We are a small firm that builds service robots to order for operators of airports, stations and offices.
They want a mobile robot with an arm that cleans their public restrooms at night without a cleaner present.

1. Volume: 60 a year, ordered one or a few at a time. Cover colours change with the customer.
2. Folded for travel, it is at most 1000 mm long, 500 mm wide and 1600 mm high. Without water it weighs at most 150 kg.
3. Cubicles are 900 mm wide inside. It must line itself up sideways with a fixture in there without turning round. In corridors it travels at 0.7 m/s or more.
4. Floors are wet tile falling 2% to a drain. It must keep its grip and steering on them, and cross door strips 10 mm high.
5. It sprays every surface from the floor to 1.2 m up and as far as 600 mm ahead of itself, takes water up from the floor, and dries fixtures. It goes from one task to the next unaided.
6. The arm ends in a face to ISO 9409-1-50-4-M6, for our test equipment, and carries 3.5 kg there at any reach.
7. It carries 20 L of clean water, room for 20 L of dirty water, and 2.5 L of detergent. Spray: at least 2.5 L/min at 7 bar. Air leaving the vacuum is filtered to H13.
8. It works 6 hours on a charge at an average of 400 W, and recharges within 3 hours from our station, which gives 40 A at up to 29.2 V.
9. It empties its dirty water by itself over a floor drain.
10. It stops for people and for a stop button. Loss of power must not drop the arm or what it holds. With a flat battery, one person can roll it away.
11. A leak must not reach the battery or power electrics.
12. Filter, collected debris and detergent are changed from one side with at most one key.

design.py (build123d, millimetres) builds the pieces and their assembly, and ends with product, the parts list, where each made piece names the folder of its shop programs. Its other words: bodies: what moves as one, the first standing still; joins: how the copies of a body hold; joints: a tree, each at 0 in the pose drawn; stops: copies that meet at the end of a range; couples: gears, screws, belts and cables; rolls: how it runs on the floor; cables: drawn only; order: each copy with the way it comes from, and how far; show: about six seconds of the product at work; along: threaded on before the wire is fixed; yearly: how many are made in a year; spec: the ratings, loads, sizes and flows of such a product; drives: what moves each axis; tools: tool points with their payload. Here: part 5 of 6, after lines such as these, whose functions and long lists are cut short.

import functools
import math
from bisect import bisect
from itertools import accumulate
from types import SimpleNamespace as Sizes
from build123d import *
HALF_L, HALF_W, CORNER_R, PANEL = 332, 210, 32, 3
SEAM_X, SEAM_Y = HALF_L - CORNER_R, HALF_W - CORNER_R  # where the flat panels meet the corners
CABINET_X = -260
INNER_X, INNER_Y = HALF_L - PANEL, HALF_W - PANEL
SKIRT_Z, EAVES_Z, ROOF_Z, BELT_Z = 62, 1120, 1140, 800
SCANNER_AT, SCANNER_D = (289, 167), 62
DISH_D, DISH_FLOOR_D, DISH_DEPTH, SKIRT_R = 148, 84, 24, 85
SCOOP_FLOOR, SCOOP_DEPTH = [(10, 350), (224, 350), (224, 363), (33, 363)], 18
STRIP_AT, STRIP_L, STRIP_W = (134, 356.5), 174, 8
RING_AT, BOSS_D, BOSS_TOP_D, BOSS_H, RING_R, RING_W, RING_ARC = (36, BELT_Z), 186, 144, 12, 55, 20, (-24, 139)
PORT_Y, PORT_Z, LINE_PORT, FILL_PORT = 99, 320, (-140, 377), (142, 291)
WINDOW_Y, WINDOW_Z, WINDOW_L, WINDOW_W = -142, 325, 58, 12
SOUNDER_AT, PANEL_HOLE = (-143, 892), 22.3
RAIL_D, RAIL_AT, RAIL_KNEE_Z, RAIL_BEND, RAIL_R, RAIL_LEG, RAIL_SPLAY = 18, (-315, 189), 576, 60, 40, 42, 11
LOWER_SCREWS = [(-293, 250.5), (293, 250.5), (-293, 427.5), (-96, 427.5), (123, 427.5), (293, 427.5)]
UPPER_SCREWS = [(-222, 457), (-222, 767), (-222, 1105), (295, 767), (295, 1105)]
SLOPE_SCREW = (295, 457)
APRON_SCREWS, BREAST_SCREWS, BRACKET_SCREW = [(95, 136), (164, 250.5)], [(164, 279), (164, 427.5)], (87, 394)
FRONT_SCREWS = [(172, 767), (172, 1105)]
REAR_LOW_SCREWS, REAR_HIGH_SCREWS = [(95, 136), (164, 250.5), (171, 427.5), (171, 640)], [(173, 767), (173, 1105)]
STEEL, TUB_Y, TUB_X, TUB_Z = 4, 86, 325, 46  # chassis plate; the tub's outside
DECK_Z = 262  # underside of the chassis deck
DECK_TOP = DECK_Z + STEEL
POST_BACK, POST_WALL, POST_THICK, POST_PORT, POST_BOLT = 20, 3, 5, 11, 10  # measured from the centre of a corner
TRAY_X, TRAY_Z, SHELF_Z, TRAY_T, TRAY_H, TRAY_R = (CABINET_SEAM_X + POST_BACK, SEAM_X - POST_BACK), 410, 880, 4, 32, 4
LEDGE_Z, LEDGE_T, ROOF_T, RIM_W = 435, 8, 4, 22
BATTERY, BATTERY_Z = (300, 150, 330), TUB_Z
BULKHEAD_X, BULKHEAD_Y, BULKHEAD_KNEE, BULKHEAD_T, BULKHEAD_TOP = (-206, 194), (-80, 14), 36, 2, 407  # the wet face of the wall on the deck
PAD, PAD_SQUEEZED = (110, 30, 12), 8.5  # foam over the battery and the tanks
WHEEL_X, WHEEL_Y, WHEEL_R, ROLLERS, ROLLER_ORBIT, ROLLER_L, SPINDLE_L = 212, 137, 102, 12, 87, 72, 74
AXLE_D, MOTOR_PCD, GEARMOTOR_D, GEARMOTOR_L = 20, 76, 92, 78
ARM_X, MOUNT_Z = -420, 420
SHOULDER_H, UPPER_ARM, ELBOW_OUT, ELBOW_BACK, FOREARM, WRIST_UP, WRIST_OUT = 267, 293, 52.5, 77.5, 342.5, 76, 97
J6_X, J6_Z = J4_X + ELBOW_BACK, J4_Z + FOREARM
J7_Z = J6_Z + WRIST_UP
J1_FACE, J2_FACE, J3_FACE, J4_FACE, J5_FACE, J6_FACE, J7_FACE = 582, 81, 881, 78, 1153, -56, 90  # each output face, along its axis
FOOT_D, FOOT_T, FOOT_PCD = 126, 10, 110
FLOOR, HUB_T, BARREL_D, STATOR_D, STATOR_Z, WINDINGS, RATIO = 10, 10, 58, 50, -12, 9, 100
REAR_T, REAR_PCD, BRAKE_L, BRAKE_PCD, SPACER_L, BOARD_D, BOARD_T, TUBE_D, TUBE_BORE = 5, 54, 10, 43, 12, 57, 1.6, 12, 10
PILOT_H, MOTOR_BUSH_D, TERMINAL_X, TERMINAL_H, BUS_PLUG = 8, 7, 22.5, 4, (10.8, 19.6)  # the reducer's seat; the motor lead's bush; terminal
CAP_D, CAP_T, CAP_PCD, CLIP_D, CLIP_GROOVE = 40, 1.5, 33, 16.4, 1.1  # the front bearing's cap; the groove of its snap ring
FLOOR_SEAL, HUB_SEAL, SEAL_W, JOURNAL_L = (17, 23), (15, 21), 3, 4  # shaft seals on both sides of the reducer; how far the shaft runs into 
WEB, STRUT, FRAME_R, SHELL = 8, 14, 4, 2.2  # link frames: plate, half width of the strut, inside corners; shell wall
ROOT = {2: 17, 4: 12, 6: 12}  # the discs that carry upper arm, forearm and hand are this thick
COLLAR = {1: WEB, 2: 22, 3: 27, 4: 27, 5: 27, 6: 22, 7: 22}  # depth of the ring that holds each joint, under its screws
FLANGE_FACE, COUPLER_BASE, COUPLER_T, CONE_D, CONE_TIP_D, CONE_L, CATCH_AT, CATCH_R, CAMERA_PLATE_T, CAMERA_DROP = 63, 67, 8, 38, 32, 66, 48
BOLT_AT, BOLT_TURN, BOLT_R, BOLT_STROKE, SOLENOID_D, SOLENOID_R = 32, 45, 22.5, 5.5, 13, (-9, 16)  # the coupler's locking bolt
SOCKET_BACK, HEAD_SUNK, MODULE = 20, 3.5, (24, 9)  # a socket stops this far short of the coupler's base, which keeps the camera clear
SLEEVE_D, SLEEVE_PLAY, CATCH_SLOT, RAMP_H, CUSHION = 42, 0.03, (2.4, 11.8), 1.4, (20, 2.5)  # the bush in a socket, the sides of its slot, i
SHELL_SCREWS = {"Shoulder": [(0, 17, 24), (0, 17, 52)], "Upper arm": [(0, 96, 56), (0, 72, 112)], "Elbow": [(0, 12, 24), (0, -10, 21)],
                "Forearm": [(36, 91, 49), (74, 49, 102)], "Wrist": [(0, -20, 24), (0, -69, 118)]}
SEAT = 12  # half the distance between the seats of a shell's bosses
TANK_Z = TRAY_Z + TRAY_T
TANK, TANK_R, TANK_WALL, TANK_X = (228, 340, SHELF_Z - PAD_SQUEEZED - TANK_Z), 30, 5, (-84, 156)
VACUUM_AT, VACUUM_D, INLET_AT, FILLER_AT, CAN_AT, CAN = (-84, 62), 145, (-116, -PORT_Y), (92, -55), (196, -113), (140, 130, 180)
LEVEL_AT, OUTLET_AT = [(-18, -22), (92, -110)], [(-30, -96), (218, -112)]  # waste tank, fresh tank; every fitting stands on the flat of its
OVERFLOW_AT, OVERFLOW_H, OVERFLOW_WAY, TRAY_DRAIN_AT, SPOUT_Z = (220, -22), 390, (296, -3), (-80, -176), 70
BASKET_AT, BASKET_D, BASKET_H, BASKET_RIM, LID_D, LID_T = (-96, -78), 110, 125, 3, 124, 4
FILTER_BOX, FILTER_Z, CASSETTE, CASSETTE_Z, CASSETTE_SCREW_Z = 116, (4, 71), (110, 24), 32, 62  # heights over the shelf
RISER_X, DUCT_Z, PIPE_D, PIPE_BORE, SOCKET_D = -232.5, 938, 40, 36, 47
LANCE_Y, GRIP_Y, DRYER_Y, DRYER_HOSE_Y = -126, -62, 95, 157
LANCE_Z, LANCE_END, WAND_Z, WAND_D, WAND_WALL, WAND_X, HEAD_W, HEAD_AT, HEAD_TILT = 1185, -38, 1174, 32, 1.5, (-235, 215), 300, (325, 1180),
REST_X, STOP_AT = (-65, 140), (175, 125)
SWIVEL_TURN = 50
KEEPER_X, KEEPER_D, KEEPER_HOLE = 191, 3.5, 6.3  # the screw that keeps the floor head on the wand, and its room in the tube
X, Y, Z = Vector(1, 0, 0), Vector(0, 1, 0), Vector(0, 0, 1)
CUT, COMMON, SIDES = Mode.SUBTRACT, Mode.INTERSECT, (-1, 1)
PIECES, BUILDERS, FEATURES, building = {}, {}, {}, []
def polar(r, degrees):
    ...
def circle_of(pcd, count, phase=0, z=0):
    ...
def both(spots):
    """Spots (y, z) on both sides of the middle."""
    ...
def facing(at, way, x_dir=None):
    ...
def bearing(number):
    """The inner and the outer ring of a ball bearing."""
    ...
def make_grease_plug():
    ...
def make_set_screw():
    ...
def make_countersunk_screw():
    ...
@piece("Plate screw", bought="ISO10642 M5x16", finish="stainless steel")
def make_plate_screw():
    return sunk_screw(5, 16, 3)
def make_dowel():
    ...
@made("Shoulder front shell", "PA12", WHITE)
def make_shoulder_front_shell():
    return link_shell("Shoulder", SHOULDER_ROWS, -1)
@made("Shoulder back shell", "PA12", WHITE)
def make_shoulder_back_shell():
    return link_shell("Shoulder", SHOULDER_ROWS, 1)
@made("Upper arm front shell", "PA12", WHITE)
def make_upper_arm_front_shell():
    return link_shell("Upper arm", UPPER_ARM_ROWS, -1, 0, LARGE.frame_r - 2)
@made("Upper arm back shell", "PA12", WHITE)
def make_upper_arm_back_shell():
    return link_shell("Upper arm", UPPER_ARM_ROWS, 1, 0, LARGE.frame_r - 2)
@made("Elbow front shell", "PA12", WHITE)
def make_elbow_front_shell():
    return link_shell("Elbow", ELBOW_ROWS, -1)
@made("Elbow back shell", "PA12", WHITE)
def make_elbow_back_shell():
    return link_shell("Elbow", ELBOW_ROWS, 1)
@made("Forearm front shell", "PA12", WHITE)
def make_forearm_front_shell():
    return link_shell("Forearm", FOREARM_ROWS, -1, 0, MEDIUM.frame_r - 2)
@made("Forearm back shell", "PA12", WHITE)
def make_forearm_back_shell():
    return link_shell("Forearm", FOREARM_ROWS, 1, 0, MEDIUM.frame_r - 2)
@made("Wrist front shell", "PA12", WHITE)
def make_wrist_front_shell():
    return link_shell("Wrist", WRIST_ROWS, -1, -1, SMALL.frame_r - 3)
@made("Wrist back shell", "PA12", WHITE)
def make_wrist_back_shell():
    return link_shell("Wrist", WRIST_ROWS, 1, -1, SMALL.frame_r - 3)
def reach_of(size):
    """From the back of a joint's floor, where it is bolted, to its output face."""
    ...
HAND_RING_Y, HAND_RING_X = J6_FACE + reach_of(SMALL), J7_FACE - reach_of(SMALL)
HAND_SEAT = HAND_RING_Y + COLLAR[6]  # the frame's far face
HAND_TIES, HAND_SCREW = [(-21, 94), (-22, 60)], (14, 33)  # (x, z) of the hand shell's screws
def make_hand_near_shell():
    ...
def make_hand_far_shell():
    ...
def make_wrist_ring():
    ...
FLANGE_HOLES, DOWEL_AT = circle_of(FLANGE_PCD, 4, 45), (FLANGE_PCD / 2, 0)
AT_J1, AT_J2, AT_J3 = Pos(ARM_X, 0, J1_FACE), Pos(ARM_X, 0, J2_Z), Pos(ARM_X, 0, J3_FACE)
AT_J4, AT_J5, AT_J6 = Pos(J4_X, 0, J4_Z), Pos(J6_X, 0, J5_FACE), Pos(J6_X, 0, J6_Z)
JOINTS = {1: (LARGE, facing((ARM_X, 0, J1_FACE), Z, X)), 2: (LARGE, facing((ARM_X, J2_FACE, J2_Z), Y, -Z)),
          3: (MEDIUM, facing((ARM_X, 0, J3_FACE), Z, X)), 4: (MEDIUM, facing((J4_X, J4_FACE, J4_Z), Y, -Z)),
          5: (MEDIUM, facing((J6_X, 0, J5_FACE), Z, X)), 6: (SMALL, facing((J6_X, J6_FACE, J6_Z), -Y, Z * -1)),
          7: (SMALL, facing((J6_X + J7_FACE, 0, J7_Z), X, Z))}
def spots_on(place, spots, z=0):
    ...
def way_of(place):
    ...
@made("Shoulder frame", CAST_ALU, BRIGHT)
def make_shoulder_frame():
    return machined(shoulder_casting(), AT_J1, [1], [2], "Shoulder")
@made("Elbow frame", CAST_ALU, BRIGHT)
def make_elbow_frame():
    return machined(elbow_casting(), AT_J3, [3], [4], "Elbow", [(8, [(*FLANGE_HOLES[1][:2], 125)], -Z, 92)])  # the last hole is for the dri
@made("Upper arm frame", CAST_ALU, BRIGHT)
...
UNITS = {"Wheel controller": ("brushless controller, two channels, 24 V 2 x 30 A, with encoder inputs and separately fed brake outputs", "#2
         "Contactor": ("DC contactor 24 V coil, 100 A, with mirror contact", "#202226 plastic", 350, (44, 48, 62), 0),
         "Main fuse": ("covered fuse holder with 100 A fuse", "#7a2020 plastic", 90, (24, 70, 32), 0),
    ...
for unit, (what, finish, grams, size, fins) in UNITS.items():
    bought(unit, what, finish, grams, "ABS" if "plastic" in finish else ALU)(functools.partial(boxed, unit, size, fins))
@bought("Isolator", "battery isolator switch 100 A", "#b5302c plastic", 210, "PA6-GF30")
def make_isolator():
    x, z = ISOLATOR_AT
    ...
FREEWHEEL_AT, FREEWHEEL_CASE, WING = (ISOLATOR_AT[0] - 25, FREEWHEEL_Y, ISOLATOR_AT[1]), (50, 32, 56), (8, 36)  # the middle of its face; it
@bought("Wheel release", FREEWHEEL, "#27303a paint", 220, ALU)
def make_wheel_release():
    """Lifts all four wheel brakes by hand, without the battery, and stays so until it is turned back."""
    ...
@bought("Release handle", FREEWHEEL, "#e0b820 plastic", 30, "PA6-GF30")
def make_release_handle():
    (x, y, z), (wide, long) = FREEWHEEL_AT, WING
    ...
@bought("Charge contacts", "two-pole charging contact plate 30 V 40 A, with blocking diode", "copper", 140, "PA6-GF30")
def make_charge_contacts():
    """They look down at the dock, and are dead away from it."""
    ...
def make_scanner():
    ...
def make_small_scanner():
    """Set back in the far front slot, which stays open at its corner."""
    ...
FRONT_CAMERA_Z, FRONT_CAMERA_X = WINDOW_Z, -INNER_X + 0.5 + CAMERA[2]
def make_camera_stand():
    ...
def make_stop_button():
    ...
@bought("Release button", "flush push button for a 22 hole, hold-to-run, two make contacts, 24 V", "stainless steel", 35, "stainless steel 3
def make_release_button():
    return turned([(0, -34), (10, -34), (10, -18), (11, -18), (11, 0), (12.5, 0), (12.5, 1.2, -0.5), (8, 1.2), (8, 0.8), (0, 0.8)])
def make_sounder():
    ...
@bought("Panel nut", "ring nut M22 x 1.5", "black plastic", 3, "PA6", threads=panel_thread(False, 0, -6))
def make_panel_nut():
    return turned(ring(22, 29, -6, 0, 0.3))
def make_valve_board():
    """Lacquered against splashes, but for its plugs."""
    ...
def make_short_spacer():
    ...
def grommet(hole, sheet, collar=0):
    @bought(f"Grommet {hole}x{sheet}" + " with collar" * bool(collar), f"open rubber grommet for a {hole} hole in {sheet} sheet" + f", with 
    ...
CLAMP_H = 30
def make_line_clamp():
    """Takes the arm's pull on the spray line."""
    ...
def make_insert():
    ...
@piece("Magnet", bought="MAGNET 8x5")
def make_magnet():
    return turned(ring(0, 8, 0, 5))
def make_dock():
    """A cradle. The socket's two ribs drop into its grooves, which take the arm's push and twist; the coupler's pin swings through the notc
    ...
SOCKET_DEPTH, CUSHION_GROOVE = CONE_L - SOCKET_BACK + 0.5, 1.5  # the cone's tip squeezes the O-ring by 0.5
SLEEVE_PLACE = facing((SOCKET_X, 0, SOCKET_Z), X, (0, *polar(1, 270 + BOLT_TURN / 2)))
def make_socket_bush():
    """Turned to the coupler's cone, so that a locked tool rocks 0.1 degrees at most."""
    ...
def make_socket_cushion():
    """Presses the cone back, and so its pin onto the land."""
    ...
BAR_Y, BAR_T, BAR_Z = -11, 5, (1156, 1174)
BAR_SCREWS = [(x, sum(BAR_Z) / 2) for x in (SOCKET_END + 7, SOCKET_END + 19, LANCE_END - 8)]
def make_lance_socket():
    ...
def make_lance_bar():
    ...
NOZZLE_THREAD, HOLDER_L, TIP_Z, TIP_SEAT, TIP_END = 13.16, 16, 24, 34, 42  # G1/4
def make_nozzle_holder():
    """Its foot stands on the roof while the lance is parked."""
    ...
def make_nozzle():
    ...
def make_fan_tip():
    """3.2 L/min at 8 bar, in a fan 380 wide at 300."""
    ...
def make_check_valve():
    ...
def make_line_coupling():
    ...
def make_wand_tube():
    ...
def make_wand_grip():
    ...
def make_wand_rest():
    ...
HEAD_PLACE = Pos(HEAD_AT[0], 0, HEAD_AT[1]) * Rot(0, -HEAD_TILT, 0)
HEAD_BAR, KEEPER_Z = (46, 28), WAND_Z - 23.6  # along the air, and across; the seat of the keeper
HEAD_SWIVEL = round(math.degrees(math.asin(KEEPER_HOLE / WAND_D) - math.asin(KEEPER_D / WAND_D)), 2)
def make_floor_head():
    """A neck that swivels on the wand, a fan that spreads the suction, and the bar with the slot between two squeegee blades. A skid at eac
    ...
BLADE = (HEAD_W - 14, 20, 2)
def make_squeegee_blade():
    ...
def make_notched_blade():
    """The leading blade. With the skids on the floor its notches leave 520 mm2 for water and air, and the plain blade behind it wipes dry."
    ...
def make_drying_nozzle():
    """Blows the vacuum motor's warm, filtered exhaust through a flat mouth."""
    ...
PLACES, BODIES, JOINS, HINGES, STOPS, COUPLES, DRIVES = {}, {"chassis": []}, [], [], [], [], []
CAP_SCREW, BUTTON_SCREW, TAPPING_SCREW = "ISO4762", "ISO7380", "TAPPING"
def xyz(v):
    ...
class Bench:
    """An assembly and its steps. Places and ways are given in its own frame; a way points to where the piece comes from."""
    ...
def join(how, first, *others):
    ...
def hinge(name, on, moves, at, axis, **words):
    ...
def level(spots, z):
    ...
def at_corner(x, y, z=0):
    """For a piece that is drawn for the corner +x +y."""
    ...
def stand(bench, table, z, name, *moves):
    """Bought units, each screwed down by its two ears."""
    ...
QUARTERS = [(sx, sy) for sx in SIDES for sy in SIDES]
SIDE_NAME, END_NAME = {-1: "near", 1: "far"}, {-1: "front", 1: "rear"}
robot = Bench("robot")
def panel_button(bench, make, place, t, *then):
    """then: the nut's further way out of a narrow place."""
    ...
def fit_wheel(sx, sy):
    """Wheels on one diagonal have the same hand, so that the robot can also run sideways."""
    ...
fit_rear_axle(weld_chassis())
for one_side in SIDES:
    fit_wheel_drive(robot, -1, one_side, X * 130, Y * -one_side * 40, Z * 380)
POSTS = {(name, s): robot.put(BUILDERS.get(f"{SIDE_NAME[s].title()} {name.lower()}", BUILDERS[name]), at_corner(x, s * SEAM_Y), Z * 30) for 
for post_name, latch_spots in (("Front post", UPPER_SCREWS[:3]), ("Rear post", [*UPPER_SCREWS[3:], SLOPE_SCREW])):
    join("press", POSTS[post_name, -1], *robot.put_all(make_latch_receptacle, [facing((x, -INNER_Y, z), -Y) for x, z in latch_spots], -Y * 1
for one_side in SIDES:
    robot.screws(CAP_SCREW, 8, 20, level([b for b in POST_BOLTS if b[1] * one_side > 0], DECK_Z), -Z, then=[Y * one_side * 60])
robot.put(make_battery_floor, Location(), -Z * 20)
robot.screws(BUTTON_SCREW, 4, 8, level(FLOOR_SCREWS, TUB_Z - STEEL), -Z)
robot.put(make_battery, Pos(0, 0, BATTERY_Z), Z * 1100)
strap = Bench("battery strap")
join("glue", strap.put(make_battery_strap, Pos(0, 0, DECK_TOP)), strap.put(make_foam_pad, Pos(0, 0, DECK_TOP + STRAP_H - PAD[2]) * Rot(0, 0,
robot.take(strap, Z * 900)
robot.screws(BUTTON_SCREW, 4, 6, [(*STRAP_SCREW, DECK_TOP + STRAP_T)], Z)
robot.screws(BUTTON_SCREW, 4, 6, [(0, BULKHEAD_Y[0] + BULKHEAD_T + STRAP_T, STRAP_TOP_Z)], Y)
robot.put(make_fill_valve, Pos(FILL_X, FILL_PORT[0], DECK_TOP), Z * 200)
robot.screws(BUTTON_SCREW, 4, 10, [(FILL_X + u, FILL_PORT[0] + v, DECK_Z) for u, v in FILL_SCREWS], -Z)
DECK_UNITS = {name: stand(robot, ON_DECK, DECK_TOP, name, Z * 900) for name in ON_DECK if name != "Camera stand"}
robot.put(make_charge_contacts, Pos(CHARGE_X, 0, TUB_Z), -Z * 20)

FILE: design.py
robot.screws(BUTTON_SCREW, 4, 6, level(CHARGE_SCREWS, TUB_Z - 2), -Z)
robot.put(make_line_clamp, facing((-SEAM_X - POST_BOLT, POST_BACK - SEAM_Y, LINE_PORT[1]), Y, Z), Y * 5, -X * 170)
robot.screws(BUTTON_SCREW, 4, 35, [(-SEAM_X - POST_BOLT, POST_BACK - SEAM_Y + CLAMP_H, LINE_PORT[1] + CLAMP_SCREW)], Y, then=[Z * 80])


def screw_tray(sheet, z, *collar):
    join("press", sheet, *robot.put_all(grommet(HARNESS_HOLE, TRAY_T, *collar), [Pos(*at, z) for at in HARNESS_WAYS], Z * 10))
    join("press", sheet, robot.put(grommet(LINE_HOLE, TRAY_T, *collar), Pos(*RETURN_WAY, z), Z * 10))
    for x, way in zip(TRAY_X, (X, -X)):
        robot.screws(BUTTON_SCREW, 6, 10, [Vector(x, s * (SEAM_Y + POST_BOLT), z + TRAY_BOLT_Z) + way * TRAY_T for s in SIDES], way)


def fit_tanks():
    """Gives the shelf."""
    sump = Bench("drip tray", frame=Pos(0, 0, TRAY_Z))
    sheet = sump.put(make_drip_tray)
    corners = [Pos(x, s * INNER_Y) * Rot(0, 0, turn) for x, s, turn in ((TRAY_X[0], -1, 0), (TRAY_X[1], -1, 90), (TRAY_X[1], 1, 180), (TRAY_X[0], 1, 270))]
    join("glue", sheet, *sump.put_all(make_tray_corner, corners, Z * 40), sump.put(make_tray_drain, Pos(*TRAY_DRAIN_AT), Z * 30))
    join("glue", sheet, *sump.put_all(make_outlet_seal, [Pos(*at) for at in TRAY_OUTLETS], -Z * 10))
    robot.take(sump, Z * 760)
    screw_tray(sheet, TRAY_Z, SUMP_H)
    for k, (make_tank, make_outlet) in enumerate([(make_waste_tank, make_tank_drain), (make_fresh_tank, make_tank_outlet)]):
        bench, top = Bench(make_tank.piece.lower()), TANK_Z + TANK[2]
        vessel = bench.put(make_tank, Pos(TANK_X[k], 0, TANK_Z))
        outlet = bench.put(make_outlet, Pos(*OUTLET_AT[k], TANK_Z), -Z * 20)
        join("weld", vessel, outlet)
        if make_tank is make_fresh_tank:
            join("weld", vessel, bench.put(make_tank_overflow, Pos(*OVERFLOW_AT, TANK_Z), -Z * (OVERFLOW_H + 10)))
        for at, pipe in TANK_OPENINGS[k]:
            join("press", vessel, bench.put(tank_seal(pipe), Pos(*at, top), Z * 20))
        robot.take(bench, Z * 760)
    join("press", outlet, robot.put(make_tank_valve, Pos(*OUTLET_AT[1], TANK_Z - 22), -Z * 14, X * 170))
    lid = Bench("shelf")
    shelf = lid.put(make_shelf, Pos(0, 0, SHELF_Z))
    pads = [(TANK_X[0], 124, 0), (-14, -98, 90), (TANK_X[1], -18, 0), (TANK_X[1], 120, 0)]
    join("glue", shelf, *lid.put_all(make_foam_pad, [Pos(x, y, SHELF_Z - PAD[2]) * Rot(0, 0, turn) for x, y, turn in pads], -Z * 20))
    for s in SIDES:
        back = facing((RING_AT[0], s * (INNER_Y - BOARD_T), RING_AT[1]), Y * -s, X * s)
        lid.put(make_light_carrier, back, -Z * 20)
        lid.put(make_light_board, back * Rot(0, 180, 0), Y * s * 20)
        lid.screws(TAPPING_SCREW, 2.9, 9.5, spots_on(back, LIGHT_SCREWS, -BOARD_T), Y * s)
    lid.screws(TAPPING_SCREW, 3.5, 13, level(HANGER_SCREWS, SHELF_TOP), Z)
    robot.take(lid, Z * 400)
    screw_tray(shelf, SHELF_Z)
    return shelf


CASSETTE_SCREW = facing((0, -FILTER_BOX / 2, CASSETTE_SCREW_Z), -Y)


def fit_shelf(shelf):
    """Gives the can's holder."""
    risers = robot.put_all(make_riser, [Pos(RISER_X, s * PORT_Y) for s in SIDES], Z * 780)
    for riser, elbow in zip(risers, DECK_UNITS["Port elbow"]):
        join("glue", riser, elbow)
    for name in ON_SHELF:
        if name != "Cooling duct":
            stand(robot, ON_SHELF, SHELF_TOP, name)
    join("glue", shelf, robot.put(make_shelf_partition, Pos(0, 0, SHELF_TOP), Z * 250))
    robot.screws(BUTTON_SCREW, 4, 6, level(PARTITION_SCREWS, SHELF_TOP + STRAP_T), Z)
    robot.put(make_float_cage, Pos(*VACUUM_AT, SHELF_TOP), Z * 370)
    box = Bench("filter box", frame=Pos(*VACUUM_AT, SHELF_TOP))
    join("press", box.put(make_filter_box), box.put(make_insert, CASSETTE_SCREW, -Y * 10))
    robot.take(box, Z * 270)
    blower = Bench("blower")
    join("glue", blower.put(make_vacuum_motor, Pos(*VACUUM_AT, SHELF_TOP + MOTOR_Z)), blower.put(make_exhaust_bend, Pos(0, PORT_Y), -X * 40))
    blower.put(make_riser_seal, Pos(RISER_X, PORT_Y, RISER_SEAL_Z), in_place="opened")
    robot.take(blower, Z * 270)
    robot.screws(CAP_SCREW, 4, 80, level(VACUUM_EARS, SHELF_TOP + MOTOR_Z + 8), Z)
    cooling = Bench("cooling duct", frame=Pos(0, 0, SHELF_TOP))
    join("glue", cooling.put(make_cooling_duct), cooling.put(make_duct_gasket, Pos(0, MOUTH_Y), Y * 10))
    robot.take(cooling, Z * 250)
    robot.screws(BUTTON_SCREW, 4, 6, level(ears(*ON_SHELF["Cooling duct"][0]), SHELF_TOP + 2), Z)
    robot.put_all(make_short_spacer, [Pos(*s, SHELF_TOP) for s in VALVE_BOARD_SCREWS], Z * 10)
    robot.put(make_valve_board, Pos(*VALVE_BOARD_AT, SHELF_TOP + 8), Z * 250)
    robot.screws(BUTTON_SCREW, 3, 6, level(VALVE_BOARD_SCREWS, SHELF_TOP + 8 + BOARD_T), Z)
    holder = robot.put(make_can_holder, Pos(*CAN_AT, SHELF_TOP), Z * 250)
    robot.screws(BUTTON_SCREW, 4, 6, level(CAN_SCREWS, SHELF_TOP + 2), Z)
    return holder


def fit_consumables(shelf, holder):
    """Cassette, basket and can go in and out through the near side, under the roof, by hand."""
    box = Pos(*VACUUM_AT, SHELF_TOP)
    robot.put(make_filter_cassette, box, -Y * 350)
    robot.put(make_thumb_screw, box * CASSETTE_SCREW * Pos(0, 0, 4), -Y * 240)
    join("rests", robot.put(make_debris_basket, Pos(*BASKET_AT, SHELF_TOP), Z * 160, -Y * 210), shelf)
    inlet = Bench("suction bend")
    inlet.put(make_suction_bend, Pos(*BASKET_AT, SHELF_TOP))
    inlet.put(make_riser_seal, Pos(RISER_X, -PORT_Y, RISER_SEAL_Z), in_place="opened")  # folded into its groove
    robot.take(inlet, Z * 42, X * 52, -Y * 210)
    robot.put_all(make_thumb_screw, [Pos(*at, SHELF_TOP + BASKET_RIM + LID_T - 1) for at in LID_EARS], Z * 110, -Y * 220)
    join("rests", robot.put(make_chemical_can, Pos(*CAN_AT, SHELF_TOP + 2), Z * 28, -Y * 180), holder)


SHELF = fit_tanks()
CAN_HOLDER = fit_shelf(SHELF)

# ---------------------------------------------------------------- arm
LINKS = ["chassis", "shoulder", "upper arm", "elbow", "forearm", "wrist", "hand", "flange"]
AXES = {1: (Z, -360, 360), 2: (-Y, -118, 120), 3: (Z, -540, 180), 4: (Y, -191, 45), 5: (Z, -540, 180), 6: (Y, -187, 90), 7: (X, -360, 360)}  # from the pose as drawn
# These are the joints' own ranges. The controller keeps the arm off the cabinet, the floor and itself
CLOCKING = {5: 90}  # a housing fits its ring in four positions


def module_frame(k):
    size, face = JOINTS[k]
    return face * Pos(0, 0, -size.height - HUB_T) * Rot(0, 0, CLOCKING.get(k, 0))


def board_frame(size):
    """z = 0 on the face toward the motor."""
    return Pos(0, 0, barrel_end(size) + BOARD_Z) * Rot(0, 180, 0) * Rot(0, 0, -120)


def joint_module(k):
    """One joint, built on the bench. That of J6 is turned round: its housing rides in the hand, and its hub is bolted to the wrist."""
    size, face = JOINTS[k]
    (fixed, output), rotor, end = (LINKS[k - 1], LINKS[k])[::-1 if k == 6 else 1], f"J{k} rotor", barrel_end(size)
    bench = Bench(f"J{k} module", fixed, module_frame(k))
    housing = bench.put(make_white_wrist_housing if k == 6 else size.housing)
    front = bench.unit(bearing(6803), [rotor, fixed], Pos(0, 0, FRONT_BEARING_Z), -Z * 50)
    bench.put(make_bearing_cap, Pos(0, 0, FRONT_BEARING_Z), -Z * 50)
    bench.put_all(make_countersunk_screw, [facing(s, -Z) for s in level(CAP_HOLES, FRONT_BEARING_Z - CAP_T)], -Z * 50)
    stator = bench.put(MOTORS[size.stack][0], Pos(0, 0, STATOR_Z), -Z * 40)
    shaft = bench.put(size.shaft, Location(), -Z * 90, body=rotor)
    bench.put(make_snap_ring, Pos(0, 0, FRONT_BEARING_Z + 5), body=rotor, in_place="opened")  # spread over the shaft
    join("press", housing, bench.put(make_floor_seal, Pos(0, 0, -SEAL_W), Z * 45))
    magnets = bench.put(MOTORS[size.stack][1], Pos(0, 0, STATOR_Z), -Z * 45, body=rotor)
    rear = bench.unit(bearing(6803), [rotor, fixed], Pos(0, 0, end + REAR_BEARING_Z), -Z * 25)
    bench.put(make_wave_spring, Pos(0, 0, end + REAR_BEARING_Z - 1), -Z * 20)
    join("press", bench.put(make_rear_plate, Pos(0, 0, end), -Z * 25), bench.put(make_motor_grommet, Pos(*MOTOR_LEAD, end - REAR_T), -Z * 30))
    bench.screws(CAP_SCREW, 2, 10, level(REAR_HOLES, end - REAR_T), -Z)
    flex, circular, wave = bench.unit([size.flexspline, size.circular, size.wave], [fixed, output, rotor], Location(), Z * 45)
    bench.screws(CAP_SCREW, 3, 25, circle_of(size.fixed_pcd, size.bolts, 0, size.ring), Z)
    bench.put(make_grease_plug, grease_port(size) * Pos(0, 0, -0.05), way_of(grease_port(size)) * 6)
    hub = Bench(f"J{k} hub", output, face * Pos(0, 0, -HUB_T))
    disc = hub.put(make_tool_flange if k == 7 else size.hub)
    hub.put(size.seal, Pos(0, 0, 3.25), in_place="opened")  # stretched over the hub
    join("press", disc, hub.put(make_hub_seal, facing((0, 0, SEAL_W), -Z), -Z * 10))
    tube = hub.put(size.tube, Pos(0, 0, -size.height), -Z * 20)
    join("glue", disc, tube)
    if k < 7:  # the tool face's pin stands in the coupler
        join("press", disc, hub.put(make_dowel, Pos(*DOWEL_AT, HUB_T - 5), Z * 15))
    bench.take(hub, Z * 130)
    bench.screws(CAP_SCREW, 3, 12, spline_holes(size, size.height + 6.5), Z, output)
    brake = bench.unit([make_brake_coil, make_brake_disc], [fixed, rotor], Pos(0, 0, end + BRAKE_Z), -Z * 25)
    bench.put_all(make_board_spacer, [facing(s, -Z) for s in level(BRAKE_HOLES, end + BRAKE_Z - BRAKE_FLANGE)], -Z * 20)
    # The rotor's ring is set by a gauge from the spacers' ends, in a retaining compound that lets go under a puller.
    join("glue", shaft, magnets, bench.put(make_rotor_encoder_ring, Pos(0, 0, end + ROTOR_RING_Z), -Z * 12, body=rotor))
    board = Bench(f"J{k} board", fixed, bench.frame * board_frame(size))
    join("glue", board.put(make_joint_board), board.put(make_tube_bush, Pos(0, 0, BOARD_T / 2), Z * 5))
    bench.take(board, -Z * 16)
    bench.screws(BUTTON_SCREW, 3, 6, level(BRAKE_HOLES, end + BOARD_Z - BOARD_T), -Z)
    seat = Pos(0, 0, end + OUTPUT_RING_Z)
    carrier = Bench(f"J{k} output ring", output, bench.frame * seat)
    join("glue", carrier.put(make_ring_carrier), carrier.put(make_output_encoder_ring, Location(), Z * 5))
    bench.take(carrier, -Z * 12)
    for place in RING_SCREWS:
        bench.put(make_set_screw, seat * place, way_of(place) * 8, body=output)
    join("glue", housing, stator)
    join("press", housing, front[1])
    join("press", shaft, front[0], rear[0])
    join("glue", shaft, wave, brake[1])  # retaining compound; the flats carry the torque
    axis, low, high = AXES[k]
    hinge(f"J{k}", LINKS[k - 1], LINKS[k], face.position, axis, range=[low, high])
    hinge(rotor, fixed, rotor, face.position, axis)
    COUPLES.append({"follows": rotor, "drive": f"J{k}", "ratio": (RATIO + 1) * (-1 if k == 6 else 1), "between": [wave, flex if k == 6 else circular], "unit": True})
    # Rated: the motor's torque x 101 x 0.7, or what the reducer bears on average if that is less. Peak: the reducer's limit.
    DRIVES.append({"joint": f"J{k}", "by": [stator, magnets], "rated": size.rated, "peak": size.peak, "speed": 180, "brake": True})
    return bench


def seat_module(bench, k):
    """Puts a joint into its link's ring and screws it from behind."""
    size, face = JOINTS[k]
    module = joint_module(k)
    bench.take(module, way_of(face) * 80)
    bench.screws(CAP_SCREW, size.mount, COLLAR[k] + 8, spots_on(face, circle_of(size.mount_pcd, 4, 45), -reach_of(size) - COLLAR[k]), -way_of(face), module.body)


def bolt_to_hub(k):
    face = JOINTS[k][1]
    robot.screws(CAP_SCREW, 6, ROOT.get(k, WEB) + 8, spots_on(face, FLANGE_HOLES, ROOT.get(k, WEB)), way_of(face), LINKS[k - (k == 6)])


def fit_arm_foot():
    foot = Bench("arm foot")
    foot.put(make_arm_foot, Pos(ARM_X, 0, MOUNT_Z))
    seat_module(foot, 1)
    robot.take(foot, Z * 20, -X * 160)
    robot.screws(CAP_SCREW, 6, 20, [(ARM_X + u, v, z) for u, v, z in circle_of(FOOT_PCD, 6, 30, MOUNT_Z + FOOT_T)], Z)


LINK_AT = {"Shoulder": AT_J1, "Upper arm": AT_J2, "Elbow": AT_J3, "Forearm": AT_J4, "Wrist": AT_J5}

def fit_arm():
    for k, (link, origin) in enumerate(LINK_AT.items(), 1):
        if k % 2:
            robot.put(BUILDERS[f"{link} frame"], origin, Z * 15, -X * 150, body=LINKS[k])
            bolt_to_hub(k)
            if k < 5:
                seat_module(robot, k + 1)
        else:
            bench = Bench(LINKS[k], LINKS[k])
            bench.put(BUILDERS[f"{link} frame"], origin)
            seat_module(bench, k + 1)
            robot.take(bench, Y * 180)
            bolt_to_hub(k)
    hand = Bench("hand", "hand")
    frame = hand.put(make_hand_frame, AT_J6)
    join("glue", frame, hand.put(make_wrist_ring, facing((J6_X + HAND_RING_X - WEB + 0.1, 0, J7_Z), X, -Z), X * 30))
    seat_module(hand, 7)
    seat_module(hand, 6)
    robot.take(hand, Y * 60)
    bolt_to_hub(6)
    # A bead of silicone closes each pair of shells along its seam and round its mouths; the turning gap of each joint has its O-ring.
    for link, origin in LINK_AT.items():
        aside = [Z * 80] * (link == "Shoulder") + [Y * (300 if "arm" in link else -300)]
        front = robot.put(BUILDERS[f"{link} front shell"], origin, -X * 100, body=link.lower())
        join("glue", front, robot.put(BUILDERS[f"{link} back shell"], origin, X * 55, *aside, body=link.lower()))
        robot.screws(TAPPING_SCREW, 2.9, 38, [origin.position + Vector(s) + X * (SEAT + 4) for s in SHELL_SCREWS[link]], X, link.lower(), [X * 38, *aside])
    far = robot.put(make_hand_far_shell, AT_J6, Y * 80, body="hand")
    robot.screws(BUTTON_SCREW, 3, 10, [AT_J6.position + Vector(HAND_SCREW[0], HAND_SEAT + 4, HAND_SCREW[1])], Y, "hand")
    join("glue", far, robot.put(make_hand_near_shell, AT_J6, -Y * 80, body="hand"))
    robot.screws(TAPPING_SCREW, 2.9, 13, [AT_J6.position + Vector(x, 4, z) for x, z in HAND_TIES], Y, "hand")
    flange = JOINTS[7][1] * Pos(0, 0, WRIST_OUT - J7_FACE)
    eye = Bench("wrist camera", "flange", flange)
    eye.put(make_camera_plate)
    eye.put(make_depth_camera, Pos(-CAMERA_DROP, 0, CAMERA_PLATE_T), Z * 20)
    eye.screws(BUTTON_SCREW, 3, 8, level(CAMERA_HOLES, 0), -Z)
    robot.take(eye, X * 30)
    cone = Bench("coupler", "flange", flange)
    coupler, out = cone.put(make_coupler), way_of(BOLT_PLACE)
    join("press", coupler, cone.put(make_dowel, Pos(*DOWEL_AT, -4), -Z * 15))
    join("press", coupler, cone.put(make_catch_pin, facing((CATCH_R - 40, 0, CONE_Z + CATCH_AT), X), X * 45), cone.put(make_lead_grommet, facing((0.5 - COUPLER_BASE / 2, 0, LEAD_Z), X), -X * 12))
    lock = cone.unit([make_lock_solenoid, make_lock_bolt], ["flange", "lock bolt"], BOLT_PLACE, out * 45)
    join("glue", coupler, lock[0], cone.put(make_tool_module, Pos(0, 0, CONE_Z), -Z * 20))
    HINGES.append({"name": "tool lock", "type": "slide", "on": "flange", "moves": "lock bolt", "at": xyz((flange * BOLT_PLACE).position), "axis": [round(c, 6) for c in cone.way(-out)], "range": [0, BOLT_STROKE]})
    DRIVES.append({"joint": "tool lock", "by": lock, "rated": 2, "peak": 4, "speed": 100})  # pulls against its own spring, which is not drawn
    robot.take(cone, X * 40)
    for spot in spots_on(flange, FLANGE_HOLES, CONE_Z - HEAD_SUNK):
        robot.screws(BUTTON_SCREW, 6, 16, [spot], X, "flange", [X * HEAD_SUNK, Y * spot.Y * 4])


# ---------------------------------------------------------------- covers
def cover_screws(axis, at, spots):
    """M4 through a panel whose outer face lies at this x or y."""
    way = {"x": X, "y": Y}[axis] * math.copysign(1, at)
    robot.screws(BUTTON_SCREW, 4, 8, [(at, u, z) if axis == "x" else (u, at, z) for u, z in spots], way)


def tape_corners(name, post_name, *first):
    # held by double-sided foam tape
    x, way = POST_CORNERS[post_name]
    for s in SIDES:
        join("glue", robot.put(BUILDERS[name], at_corner(x, s * SEAM_Y, CORNERS[name][0]), *first, Vector(way, s) * 25), POSTS[post_name, s])


def fit_front():
    front = Bench("front panel")
    front.put(make_front_panel, Pos(CABINET_X))
    panel_button(front, make_sounder, facing((CABINET_X, *SOUNDER_AT), -X), PANEL)
    robot.take(front, -X * 50)
    cover_screws("x", CABINET_X, both([*FRONT_SCREWS, FRONT_FOOT_SCREW]))
    fit_arm_foot()
    robot.put_all(make_rail_spacer, [Pos(RAIL_AT[0], s * RAIL_AT[1]) for s in SIDES], Z * 180)
    step = Bench("front deck")
    cover = step.put(make_deck_cover)
    join("press", step.put(make_ledge, Location(), -Z * 20), *step.put_all(make_rail_pin, [place * Pos(RAIL_PIN_R, 0, -6) for place in RAIL_PLACES], Z * 50))
    step.screws(TAPPING_SCREW, 4.2, 19, level(LEDGE_SCREWS, LEDGE_Z), -Z)
    join("glue", cover, step.put(make_front_trim, Location(), -Z * 20))
    robot.take(step, Z * 170, -X * 280)
    tape_corners("Long black corner", "Front post", Z * 40)
    tape_corners("Top corner", "Front post")
    robot.put_all(make_rail, RAIL_PLACES, Z * 60)
    robot.screws(CAP_SCREW, 8, 200, [(RAIL_AT[0], s * RAIL_AT[1], DECK_Z) for s in SIDES], -Z)


def fit_scanners():
    for sx, sy in QUARTERS:
        place = at_corner(sx * SCANNER_AT[0], sy * SCANNER_AT[1])
        robot.put(make_small_scanner if (sx, sy) == (-1, 1) else make_scanner, place, -Z * 60)
        for spot in spots_on(place, SCANNER_PADS, DECK_TOP):
            robot.screws(BUTTON_SCREW, 4, 10, [spot], Z, then=[X * sx * 50 if abs(spot.X) > SEAM_X else Y * sy * 50])
        liner = Bench(f"{SIDE_NAME[sy]} {END_NAME[sx]} liner")
        shell = liner.put(make_right_slot_liner if sx * sy < 0 else make_left_slot_liner, Rot(0, 0, 90 + 90 * sx))
        for at, way in (((sx * -LOWER_SCREWS[0][0], sy * INNER_Y, LOWER_SCREWS[0][1]), Y * sy), ((sx * INNER_X, sy * APRON_SCREWS[1][0], APRON_SCREWS[1][1]), X * sx)):
            join("press", shell, liner.put(make_insert, facing(at, way), way * 10))  # knurled and melted in
        robot.take(liner, -Z * 60)
        inner = [Z * 80, -X * 120] if (sx, sy) == (-1, 1) else [Z * 4, X * (55 if sx < 0 else 14), Y * sy * 90]
        for (x, y), out in zip(LINER_SCREWS, (inner, [X * sx * 60])):
            robot.screws(TAPPING_SCREW, 4.2, 16, [(sx * -x, sy * y, DECK_TOP)], Z, then=out)
    eye = Bench("front camera")
    eye.put(make_camera_stand, Pos(*ON_DECK["Camera stand"][0][0], DECK_TOP))
    eye.put(make_depth_camera, facing((FRONT_CAMERA_X, WINDOW_Y, FRONT_CAMERA_Z), -X, Y), -X * 20)
    eye.screws(BUTTON_SCREW, 3, 8, [(FRONT_CAMERA_X + 4, WINDOW_Y, FRONT_CAMERA_Z + v) for _, v in CAMERA_HOLES], X)
    robot.take(eye, -X * 80)
    for x, y in ears(*ON_DECK["Camera stand"][0]):
        robot.screws(BUTTON_SCREW, 4, 6, [(x, y, DECK_TOP + 2)], Z, then=[X * (-199 - x), -Y * 90])


def skirted(make, place, sx):
    """An end panel with the two skirt corners that are bonded behind it."""
    bench = Bench(make.piece.lower())
    panel = bench.put(make, place)
    join("glue", panel, *bench.put_all(make_skirt_corner, [at_corner(sx * SEAM_X, s * SEAM_Y, SKIRT_Z) for s in SIDES], X * -sx * 20))
    robot.take(bench, X * sx * 70)


def fit_ends():
    breast = Bench("breast")
    join("press", breast.put(make_breast_panel, Pos(-HALF_L)), breast.put(grommet(LINE_HOLE, PANEL), facing((-INNER_X, *LINE_PORT), -X), -X * 10))
    breast.put(make_bracket_cover, Location(), Z * 140)
    breast.screws(TAPPING_SCREW, 4.2, 13, [(-HALF_L, y, z) for y, z in both([BRACKET_SCREW])], -X)
    robot.take(breast, -X * 200)
    cover_screws("x", -HALF_L, both(BREAST_SCREWS))
    skirted(make_apron, Location(), -1)
    cover_screws("x", -HALF_L, both(APRON_SCREWS))
    join("magnet", robot.put(make_hatch, Pos(-HALF_L), -X * 20), *[f"Magnet-{k + 1}" for k in range(len(MAGNETS))])
    skirted(make_rear_lower_panel, Pos(INNER_X), 1)
    cover_screws("x", HALF_L, both(REAR_LOW_SCREWS))
    robot.put(make_rear_upper_panel, Pos(HALF_L) * Rot(0, 0, 180), X * 20)
    cover_screws("x", HALF_L, both(REAR_HIGH_SCREWS))
    tape_corners("Front corner", "Short post")
    for name in ("Rear corner", "Short black corner", "Top corner"):
        tape_corners(name, "Rear post")
    join("glue", robot.put(make_rear_trim, Location(), X * 50), *[POSTS["Rear post", s] for s in SIDES])


def fit_side(s):
    side, out = SIDE_NAME[s].title(), Y * s
    lower = Bench(f"{SIDE_NAME[s]} lower side")
    panel = lower.put(BUILDERS[f"{side} lower panel"])
    for sx in SIDES:
        place = facing((sx * WHEEL_X, s * (HALF_W - DISH_DEPTH), WHEEL_R), out, X + Z)
        lower.put(make_wheel_cross, place, out * 40)
        lower.screws(TAPPING_SCREW, 3.5, 13, spots_on(place, CROSS_SCREWS, -PANEL), -out)
    join("glue", panel, lower.put(make_strip_light, facing((STRIP_AT[0], s * (INNER_Y - SCOOP_DEPTH), STRIP_AT[1]), out, X), out * -20))
    robot.take(lower, out * 50)
    cover_screws("y", s * HALF_W, LOWER_SCREWS)
    upper, crown = Bench(f"{SIDE_NAME[s]} upper side"), INNER_Y + BOSS_H
    panel = upper.put(BUILDERS[f"{side} upper panel"])
    trim = upper.put(BUILDERS[f"{side} side trim"], Location(), out * -20)
    join("glue", trim, panel, upper.put(make_sloping_panel, Pos(0, min(s * HALF_W, s * INNER_Y)), out * 20))
    lenses = [facing((RING_AT[0], s * (crown + 1.5) + 2.5, RING_AT[1]), -Y, X) * Rot(0, 0, turn) for turn in (0, 180)]
    join("glue", panel, *upper.put_all(make_ring_lens, lenses, out * 20))
    robot.take(upper, out * 40)
    if s > 0:
        cover_screws("y", HALF_W, [*UPPER_SCREWS, SLOPE_SCREW])
        return
    # The near upper side is the service cover: six captive studs, a quarter turn each, and it lifts off with no lead on it.
    for k, latch in enumerate(robot.put_all(make_latch_stud, [facing((x, -HALF_W, z), out) for x, z in [*UPPER_SCREWS, SLOPE_SCREW]], out * 12), 1):
        join("clamp", latch, f"Latch receptacle-{k}")


# ---------------------------------------------------------------- roof and tools
def fit_roof():
    rims = [robot.put(make_roof_rim, Pos(ROOF_MIDDLE) * Rot(0, 0, turn) * Pos(-ROOF_MIDDLE), Z * 30) for turn in (0, 180)]
    robot.put_all(make_roof_spacer, [Pos(x, y, EAVES_Z) for x, y in ROOF_BOLTS], Z * 30)
    roof, under = Bench("roof"), ROOF_Z - ROOF_T
    join("glue", roof.put(make_roof_deck), *rims)  # bedded in sealant, so what drips from the tools runs off outside; deck and rim lift off as one
    join("glue", *rims)
    docks = roof.put_all(make_dock, [Pos(0, y) for y in DOCKS], Z * 20)
    rests = roof.put_all(make_wand_rest, [Pos(x) for x in REST_X], Z * 20)
    roof.screws(TAPPING_SCREW, 3.5, 16, [*[(x, y + v, under) for y in DOCKS for x, v in DOCK_SCREWS], *[(x, v, under) for x in REST_X for _, v in REST_SCREWS]], -Z)
    panel_button(roof, make_stop_button, Pos(*STOP_AT, ROOF_Z), ROOF_T)
    robot.take(roof, Z * 70)
    robot.screws(BUTTON_SCREW, 8, 35, level(ROOF_BOLTS, ROOF_Z), Z)
    return docks, rests


def line_socket(bench, holder, y):
    floor = SOCKET_DEPTH + CUSHION_GROOVE - CUSHION[1] / 2
    join("glue", holder, bench.put(make_socket_cushion, Pos(0, y) * SLEEVE_PLACE * Pos(0, 0, floor), -X * 60), bench.put(make_socket_bush, Pos(0, y) * SLEEVE_PLACE, -X * 60))


LINE_COUPLING_PLACE = facing((LANCE_END - HOLDER_L - 48, 0, LANCE_Z), X, Z) * Rot(0, 0, SWIVEL_TURN)


def park_tools(docks, rests):
    lance = Bench("lance", frame=Pos(0, LANCE_Y))
    holder = lance.put(make_lance_socket)
    line_socket(lance, holder, 0)
    join("rests", holder, docks[0])
    lance.put(make_lance_bar, Location(), -Y * 20)
    lance.put(make_nozzle_holder, Location(), X * 30)
    lance.screws(TAPPING_SCREW, 3.5, 16, [(x, BAR_Y, z) for x, z in BAR_SCREWS], -Y)
    lance.put(make_nozzle, facing((LANCE_END, 0, LANCE_Z), X), X * 40)
    lance.put(make_fan_tip, facing((LANCE_END, 0, LANCE_Z), X, Z), X * 20)
    lance.put(make_check_valve, facing((LANCE_END - HOLDER_L, 0, LANCE_Z), X), -X * 12, Z * 30)
    lance.put(make_line_coupling, LINE_COUPLING_PLACE, -X * 10, Z * 30)
    robot.take(lance, Z * 60)
    wand = Bench("wand")
    tube = wand.put(make_wand_tube, facing((0, 0, WAND_Z), X, -Z))
    grip, head = wand.put(make_wand_grip, Pos(0, GRIP_Y), -X * 240), wand.put(make_floor_head, Location(), X * 70, body="floor head")
    join("glue", tube, grip)
    line_socket(wand, grip, GRIP_Y)
    keeper, = wand.screws(TAPPING_SCREW, KEEPER_D, 9.5, [(KEEPER_X, 0, KEEPER_Z)], -Z, "floor head")
    hinge("head swivel", "chassis", "floor head", (KEEPER_X, 0, WAND_Z), X, range=[-HEAD_SWIVEL, HEAD_SWIVEL], holds_by="load")
    STOPS.extend({"joint": "head swivel", "at": s * HEAD_SWIVEL, "between": [keeper, tube]} for s in SIDES)
    for make, z in ((make_squeegee_blade, -5), (make_notched_blade, 5 - BLADE[2])):
        join("glue", head, wand.put(make, HEAD_PLACE * Pos(HEAD_BAR[0] / 2 - 12, 0, z), HEAD_PLACE.x_axis.direction * 30, body="floor head"))
    robot.take(wand, Z * 70)
    blower = Bench("dryer")
    dryer = blower.put(make_drying_nozzle, Pos(0, DRYER_Y))
    line_socket(blower, dryer, DRYER_Y)
    robot.take(blower, Z * 60)
    join("rests", grip, docks[1])
    join("rests", tube, *rests)
    join("rests", dryer, docks[2])
    clips = robot.put_all(make_hose_clip, [facing((HOSE_END - 12, y, WAND_Z), X, -Z) for y in (0, DRYER_HOSE_Y)], -X * 80)
    for make, elbow, tool, clip in zip((make_suction_hose, make_blower_hose), DECK_UNITS["Port elbow"], (tube, dryer), clips):
        line = robot.put(make, in_place="threaded")  # pushed into its port and onto its tool
        join("press", line, elbow, tool)
        join("clamp", clip, line)


fit_front()
fit_scanners()
for quarter in QUARTERS:
    fit_wheel(*quarter)
fit_arm()
fit_ends()
park_tools(*fit_roof())
fit_consumables(SHELF, CAN_HOLDER)
for one_side in SIDES:
    fit_side(one_side)

# ================================================================ cables and lines
CABLES = []
ROUND = {"power": (8, "red rubber"), "return": (8, "black rubber"), "motor": (6, "orange rubber"), "arm": (4, "black rubber"), "thin": (3, "grey rubber"), "plus": (1.6, "red rubber"), "minus": (1.6, "black rubber"), "water": (LINE_D, "white plastic"), "spray": (SPRAY_D, "#6f7f88 plastic"), "dose": (DOSE_D, "white plastic"),
         "arm plus": (2.7, "red plastic"), "arm minus": (2.7, "black plastic"), "bus": (3, "grey rubber"), "coax": (1.8, "brown plastic"),
         "hybrid": (9, "orange rubber"), "light": (5, "black rubber"), "bowden": (5, "black plastic"), "drain": (DRAIN_D, "grey plastic"),
         "10 plus": (6.5, "red rubber"), "10 minus": (6.5, "black rubber"), "6 plus": (5, "red rubber"), "6 minus": (5, "black rubber")}
# Single cores: "power" and "return" 16 mm2, "10" and "6" as named. Two cores in one sheath: "motor" 1.5 mm2, "light" 1 mm2. "hybrid": three of 1.5 mm2, brake and encoder.


def cable(kind, *corners, radius=None):
    """corners: points, and before them the body that carries them. Each corner is rounded."""
    (d, finish), body, points = ROUND[kind], "chassis", []
    for c in corners:
        if isinstance(c, str):
            body = c
        else:
            points.append((body, Vector(c)))
    ways = [(b - a).normalized() for (_, a), (_, b) in zip(points, points[1:])]
    runs = [(b - a).length for (_, a), (_, b) in zip(points, points[1:])]
    leads = [0, *((radius or 3.2 * d) * math.tan(math.radians(a.get_angle(b)) / 2) for a, b in zip(ways, ways[1:])), 0]
    through = [(*points[0], ways[0])]
    for k, (body, at) in enumerate(points[1:-1], 1):
        lead = leads[k] * min(1, *(0.98 * runs[j] / max(leads[j] + leads[j + 1], 0.1) for j in (k - 1, k)))
        through += [(body, at - ways[k - 1] * lead, ways[k - 1]), (body, at + ways[k] * lead, ways[k])] if lead > 0.1 else [(body, at, ways[k])]
    CABLES.append({"d": d, "finish": finish, "through": [[body, xyz(at), xyz(way)] for body, at, way in [*through, (*points[-1], ways[-1])]]})


def twin(*corners):
    """A red and a black core, side by side."""
    for s, kind in zip(SIDES, ("plus", "minus")):
        cable(kind, *[c if isinstance(c, str) else Vector(c) + (X + Z) * s * 0.8 for c in corners], radius=10)


# ---------------------------------------------------------------- arm
# Four loose, finely stranded leads, free from board to board and laid untwisted at the middle of each joint's range. Ring lugs and plugs pass the tubes one at a time.
LOOP, LAY = 15, 2.2  # how far a lead stands off a board where it turns; how far it lies from the middle of the bundle
STRANDS = {"arm plus": (1, 0), "arm minus": (-1, 0), "bus": (0, 1), "coax": (0, -1)}  # each one's side of a cable tube, on the board's x and y
LINK_WAYS = {1: (AT_J1, [(0, 0, 65), (0, -34, 66), (0, -46, 78)]), 2: (AT_J2, [(0, 110, 0), (31, 106, 4), (30, 107, 62), (26, 86, 82), (26, 62, 88), (12, 34, 82)]), 3: (AT_J3, [(0, 0, 67), (-4, -26, 70), (-26, -42, 76)]),
             4: (AT_J4, [(0, 103, 0), (-6, 104, 37), (10, 100, 62), (27, 70, 71), (53, 33, 70)]),
             5: (AT_J5, [(0, 0, 22), (23, -2, 22), (22, -36, 46), (20, -66, 88), (20, -78, 116), (14, -80, 140), (0, -80, J6_Z - J5_FACE)])}
HAND_WAY = [(-4, 41, 31), (-10, 24, 50)]


def behind_board(k, spot, off):
    return (module_frame(k) * board_frame(JOINTS[k][0]) * Pos(*spot, BOARD_T + off)).position


def landing(k, kind, side):
    """Where a strand comes to a board (side -1) or leaves it (1), and the point over that where it turns."""
    spot = (BUS_PLUG[0] * side, BUS_PLUG[1]) if kind == "bus" else (TERMINAL_X * STRANDS[kind][0], 1.5 * side)
    return [] if kind == "coax" else [behind_board(k, spot, TERMINAL_H), behind_board(k, spot, LOOP)]


def beside(corners, aside):
    """The corners of a strand that keeps its place in the bundle; aside: where it lies at the first."""
    points, out = [Vector(c) for c in corners if not isinstance(c, str)], []
    ways = [(b - a).normalized() for a, b in zip(points, points[1:])]
    for at, a, b in zip(points, ways[:1] + ways, ways + ways[-1:]):
        shift = aside - a * (aside.dot(a + b) / a.dot(a + b))
        out.append(at + shift)
        aside = shift - b * shift.dot(b)
    return [c if isinstance(c, str) else out.pop(0) for c in corners]


def pair(area, aside, *corners):
    """A red and a black single core of this area; aside: the way from the one to the other at the first corner."""
    for s, pole in zip(SIDES, ("plus", "minus")):
        kind = f"{area} {pole}"
        cable(kind, *beside(corners, aside * s * (ROUND[kind][0] / 2 + 0.2)))


def through_joint(k, kind, *onward):
    """From behind a board, through its tube and on."""
    start = behind_board(k, (0, 0), LOOP)
    aside = behind_board(k, [LAY * c for c in STRANDS[kind]], LOOP) - start
    return beside([LINKS[k - 1], start, behind_board(k, (0, 0), 0), LINKS[k], JOINTS[k][1].position, *onward], aside)


def wire_arm(feeds):
    """feeds: the way of each strand from the cabinet to the arm's foot."""
    for k, (size, _) in JOINTS.items():
        end, body = barrel_end(size), LINKS[k - (k != 6)]
        for kind, spot, start in (("arm", MOTOR_LEAD, end + 4), ("thin", BRAKE_LEAD, end + BRAKE_Z - BRAKE_FLANGE)):
            cable(kind, body, *[(module_frame(k) * Pos(*spot, z)).position for z in (start, end + BOARD_Z)])
    on_flange = lambda x, z: (JOINTS[7][1] * Pos(x, 0, WRIST_OUT - J7_FACE + z)).position
    for kind, feed in feeds.items():
        ways = {k: through_joint(k, kind, *[origin.position + Vector(p) for p in way], *[JOINTS[6][1].position, "hand", behind_board(6, (0, 0), 0), behind_board(6, (0, 0), LOOP)] * (k == 5)) for k, (origin, way) in LINK_WAYS.items()}
        ways[6] = ["hand", *beside([AT_J6.position + Vector(p) for p in HAND_WAY], Vector(*STRANDS[kind]) * LAY)]
        ways[7] = through_joint(7, kind, on_flange(0, CONE_Z - MODULE[1]))
        if kind == "coax":  # unbroken
            cable(kind, *feed, *[c for way in ways.values() for c in way])
            continue
        cable(kind, *feed, *landing(1, kind, -1)[::-1])
        for k, (body, *way) in ways.items():
            if k < 7 or kind != "arm plus":
                cable(kind, body, *landing(k, kind, 1), *way, *(landing(k + 1, kind, -1)[::-1] if k < 7 else []))
    cable("thin", "flange", on_flange(-MODULE[0] / 2, LEAD_Z), on_flange(CAMERA[0] / 2 - CAMERA_DROP, LEAD_Z))
    for s, kind in zip(SIDES, ("plus", "minus")):
        cable(kind, "flange", on_flange(0.9 * s, CONE_Z), on_flange(0.9 * s, CONE_Z + BOLT_AT - SOLENOID_D / 2))


# ---------------------------------------------------------------- body
DECK_RUN, SHELF_RUN, WELL_RUN, OVER_PARTITION = 396, 985, 200, 1092  # the heights at which leads run across
HEIGHTS = {"Pump": 82, "Injector": 58, "Spray valve": 72, "Drain valve": 95, "Level switch": 14, "Filler": 22, **{name: u[3][2] for name, u in UNITS.items()}}


def terminal(name, dx=0, dy=0, k=0):
    table, z = (ON_DECK, DECK_TOP) if name in ON_DECK else (ON_SHELF, SHELF_TOP)
    return Vector(*table[name][k][0], z + HEIGHTS[name]) + Vector(dx, dy)


def valve_terminal(k):
    """The valve board's plugs, in two rows of five."""
    return Vector(VALVE_BOARD_AT[0] + VALVE_PLUGS[k][0], VALVE_BOARD_AT[1] + VALVE_PLUGS[k][1], SHELF_TOP + 8 + BOARD_T)


def raised(point, z=None):
    """A terminal, and the point over it where its lead turns."""
    return [Vector(point), Vector(*tuple(point)[:2], z or (DECK_RUN if Vector(point).Z < TRAY_Z else SHELF_RUN))]


def across(kind, a, b, z=None):
    cable(kind, *raised(a, z), *raised(b, z)[::-1])


HARNESS_PLACES = 15  # round the middle one


def harness(side, k, low=DECK_RUN - 12, high=SHELF_RUN):
    """Place k in the holes of shelf and tray, from the top down."""
    u, v = polar(10 * bool(k), 360 * k / HARNESS_PLACES)
    return [(HARNESS_WAY[0] + u, side * HARNESS_WAY[1] + v, z) for z in (high, low)]


def down_near_side(start, k, high=OVER_PARTITION):
    """The way from a terminal on the shelf, over the partition and down to the deck's wet side."""
    return [*raised(start, high), *harness(-1, k, high=high)]


def through_bulkhead(y):
    return [(BULKHEAD_X[0] + run, y, BULKHEAD_RUN) for run in (24, -24)]

def wire_supply():
    plus, minus = [Vector(125 + 8, s * 45, BATTERY_Z + BATTERY[2] + 8) for s in SIDES[::-1]]
    live, switched = [functools.partial(terminal, "Fuse block", k=k) for k in range(2)]
    (front, _), (knob_x, knob_z) = SUPPLY_WAY, ISOLATOR_AT
    cable("power", plus, *raised(terminal("Main fuse", 0, plus.Y - ON_DECK["Main fuse"][0][0][1]), plus.Z)[::-1])
    for s, end, y, z in ((1, terminal("Main fuse", 0, 26), 92, 335), (-1, live(0, 28), 102, 350)):
        cable("power", *raised(end, z), (front + 8 * s, y, z), (front + 8 * s, 0, z), (front + 8 * s, 0, knob_z - 14 * s), (knob_x + 25, 0, knob_z - 14 * s))
    cable("return", minus, (160, minus.Y, minus.Z), (160, 34, minus.Z), *raised(live(0, -32), minus.Z)[::-1])
    across("return", live(12, -16), switched(12, -28), 345)
    across("power", live(10, 16), terminal("Contactor", 0, 14, 1), 362)
    across("power", terminal("Contactor", 0, -12, 1), terminal("Contactor", 0, -12), 360)
    across("power", terminal("Contactor", 0, 14), switched(10, 28), 392)
    for k, sx in enumerate(SIDES):
        run = 398 - 28 * k
        pair(10, Y, *raised(switched(-10, 16 - 18 * k), run), *raised(terminal("Wheel controller", 45, -22, k), run)[::-1])
        for sy in SIDES:
            x, y, run = CABLE_WAYS[k][0] + 5 * sy, CABLE_WAYS[k][1], (364, DECK_RUN)[k]
            motor_top = (sx * WHEEL_X, sy * 30, WHEEL_R + GEARMOTOR_D / 2 - 3)
            cable("hybrid", *raised(terminal("Wheel controller", 18 * sy - 20, -30, k), run), (x, 70, run), (x, y, run), (x, y, WELL_RUN + 40), "rear axle" if sx > 0 else "chassis", *raised(motor_top, WELL_RUN - 20)[::-1])
    cable("motor", *raised(live(-11, -16), 326), (150, 106, 326), (-140, 106, 326), *raised(terminal("Converter", 0, 22), 326)[::-1])
    pair(10, Y, *raised((CHARGE_X - 20, 0, TUB_Z), WELL_RUN - 30), (front, 0, WELL_RUN - 30), (front, 0, 378), (front + 20, 112, 378), (170, 112, 378), *raised(live(-11, -2), 378)[::-1])
    # the switches behind the hatch
    for k, start, aside in ((8, (34 - TUB_X - STEEL, RELEASE_Y, knob_z), (7, -9)), (2, Vector(FREEWHEEL_AT) + Vector(FREEWHEEL_CASE[0], -8, 22), (7, 9))):
        start, x, y = Vector(start), front + aside[0], aside[1]
        twin(start, (-225, start.Y, start.Z), (x, y, start.Z), (x, y, 386), (-150, 124, 386), *harness(1, k, 386)[::-1], *raised(terminal("Safety relay", -30, 6 - k))[::-1])
    for s, high, low in ((-1, valve_terminal(0), switched(10, 10)), (1, terminal("Arm controller", -30), switched(10, -8))):
        x, y = POWER_WAY[0] + 5.4 * s, POWER_WAY[1]
        pair(6, X, *raised(high, 1000), (x, y, 1000), (x, y, 380), *raised(low, 380)[::-1])
    for k, kind, high, low in [(0, "motor", terminal("Computer", 40, 30), terminal("Converter", 0, -10)), (4, "light", terminal("Safety relay", -15), live(-11, 12)),
                               (5, "thin", terminal("Safety relay", -30, 12), terminal("Contactor", 15)), (6, "thin", terminal("Safety relay", -30, -12), terminal("Contactor", 15, 0, 1)),
                               (7, "thin", terminal("Computer", 20, 30), terminal("Wheel controller", -40, 10, 1)), (12, "thin", terminal("Safety relay", -40, 12), terminal("Wheel controller", 40, 10, 1))]:
        cable(kind, *raised(high), *harness(1, k), *raised(low, DECK_RUN - 12)[::-1])
    across("thin", terminal("Wheel controller", -50, 10, 1), terminal("Wheel controller", 20, 10), 320)
    for dx, other in ((50, terminal("Arm controller", 30)), (30, terminal("Router")), (10, valve_terminal(1))):
        across("thin", terminal("Computer", dx, -30), other)
    across("thin", terminal("Computer", 40, 20), terminal("Router", 25))
    across("thin", terminal("Safety relay"), terminal("Arm controller", 0, 15))
    across("thin", terminal("Safety relay", -40), terminal("Computer", 50, -12), 1000)
    cable("arm", (*STOP_AT, ROOF_Z - 48), (*STOP_AT, 1040), *raised(terminal("Safety relay", 30), 1000)[::-1])


def lay_bowdens():
    """From the wheel release to each gearmotor's brake; the rear ones pass between battery and tub."""
    back, lane = Vector(FREEWHEEL_AT) + X * FREEWHEEL_CASE[0], (BATTERY[1] / 2 + TUB_Y - STEEL) / 2
    for sx, sy in QUARTERS:
        start = back + Vector(0, 6 * sx, 4 * sy - 4)
        socket_ = Vector(sx * WHEEL_X, sy * (TUB_Y - STEEL - BOWDEN_AT), WHEEL_R + GEARMOTOR_D / 2 - 3)
        way = [(-228, start.Y, start.Z)] if sx < 0 else [(-230, start.Y, start.Z), (-180, lane, start.Z), (WHEEL_X, lane, start.Z), "rear axle"]
        cable("bowden", start, *way, *raised(socket_, start.Z)[::-1], radius=35)


def arm_feeds():
    x, y = POWER_WAY[0], POWER_WAY[1] + 7.5
    way = [(x, y, 1020), (x, y, BULKHEAD_RUN), (-100, 120, BULKHEAD_RUN), (-160, BULKHEAD_WAYS[0], BULKHEAD_RUN), (ARM_X, BULKHEAD_WAYS[0], BULKHEAD_RUN), (ARM_X, 0, MOUNT_Z + 14)]
    starts = {kind: terminal("Computer", 50, 45) if kind == "coax" else terminal("Arm controller", -20 + 10 * k, 15) for k, kind in enumerate(STRANDS)}
    return {kind: [*raised(starts[kind], 1020), *beside(way, Vector(*side) * LAY)] for kind, side in STRANDS.items()}
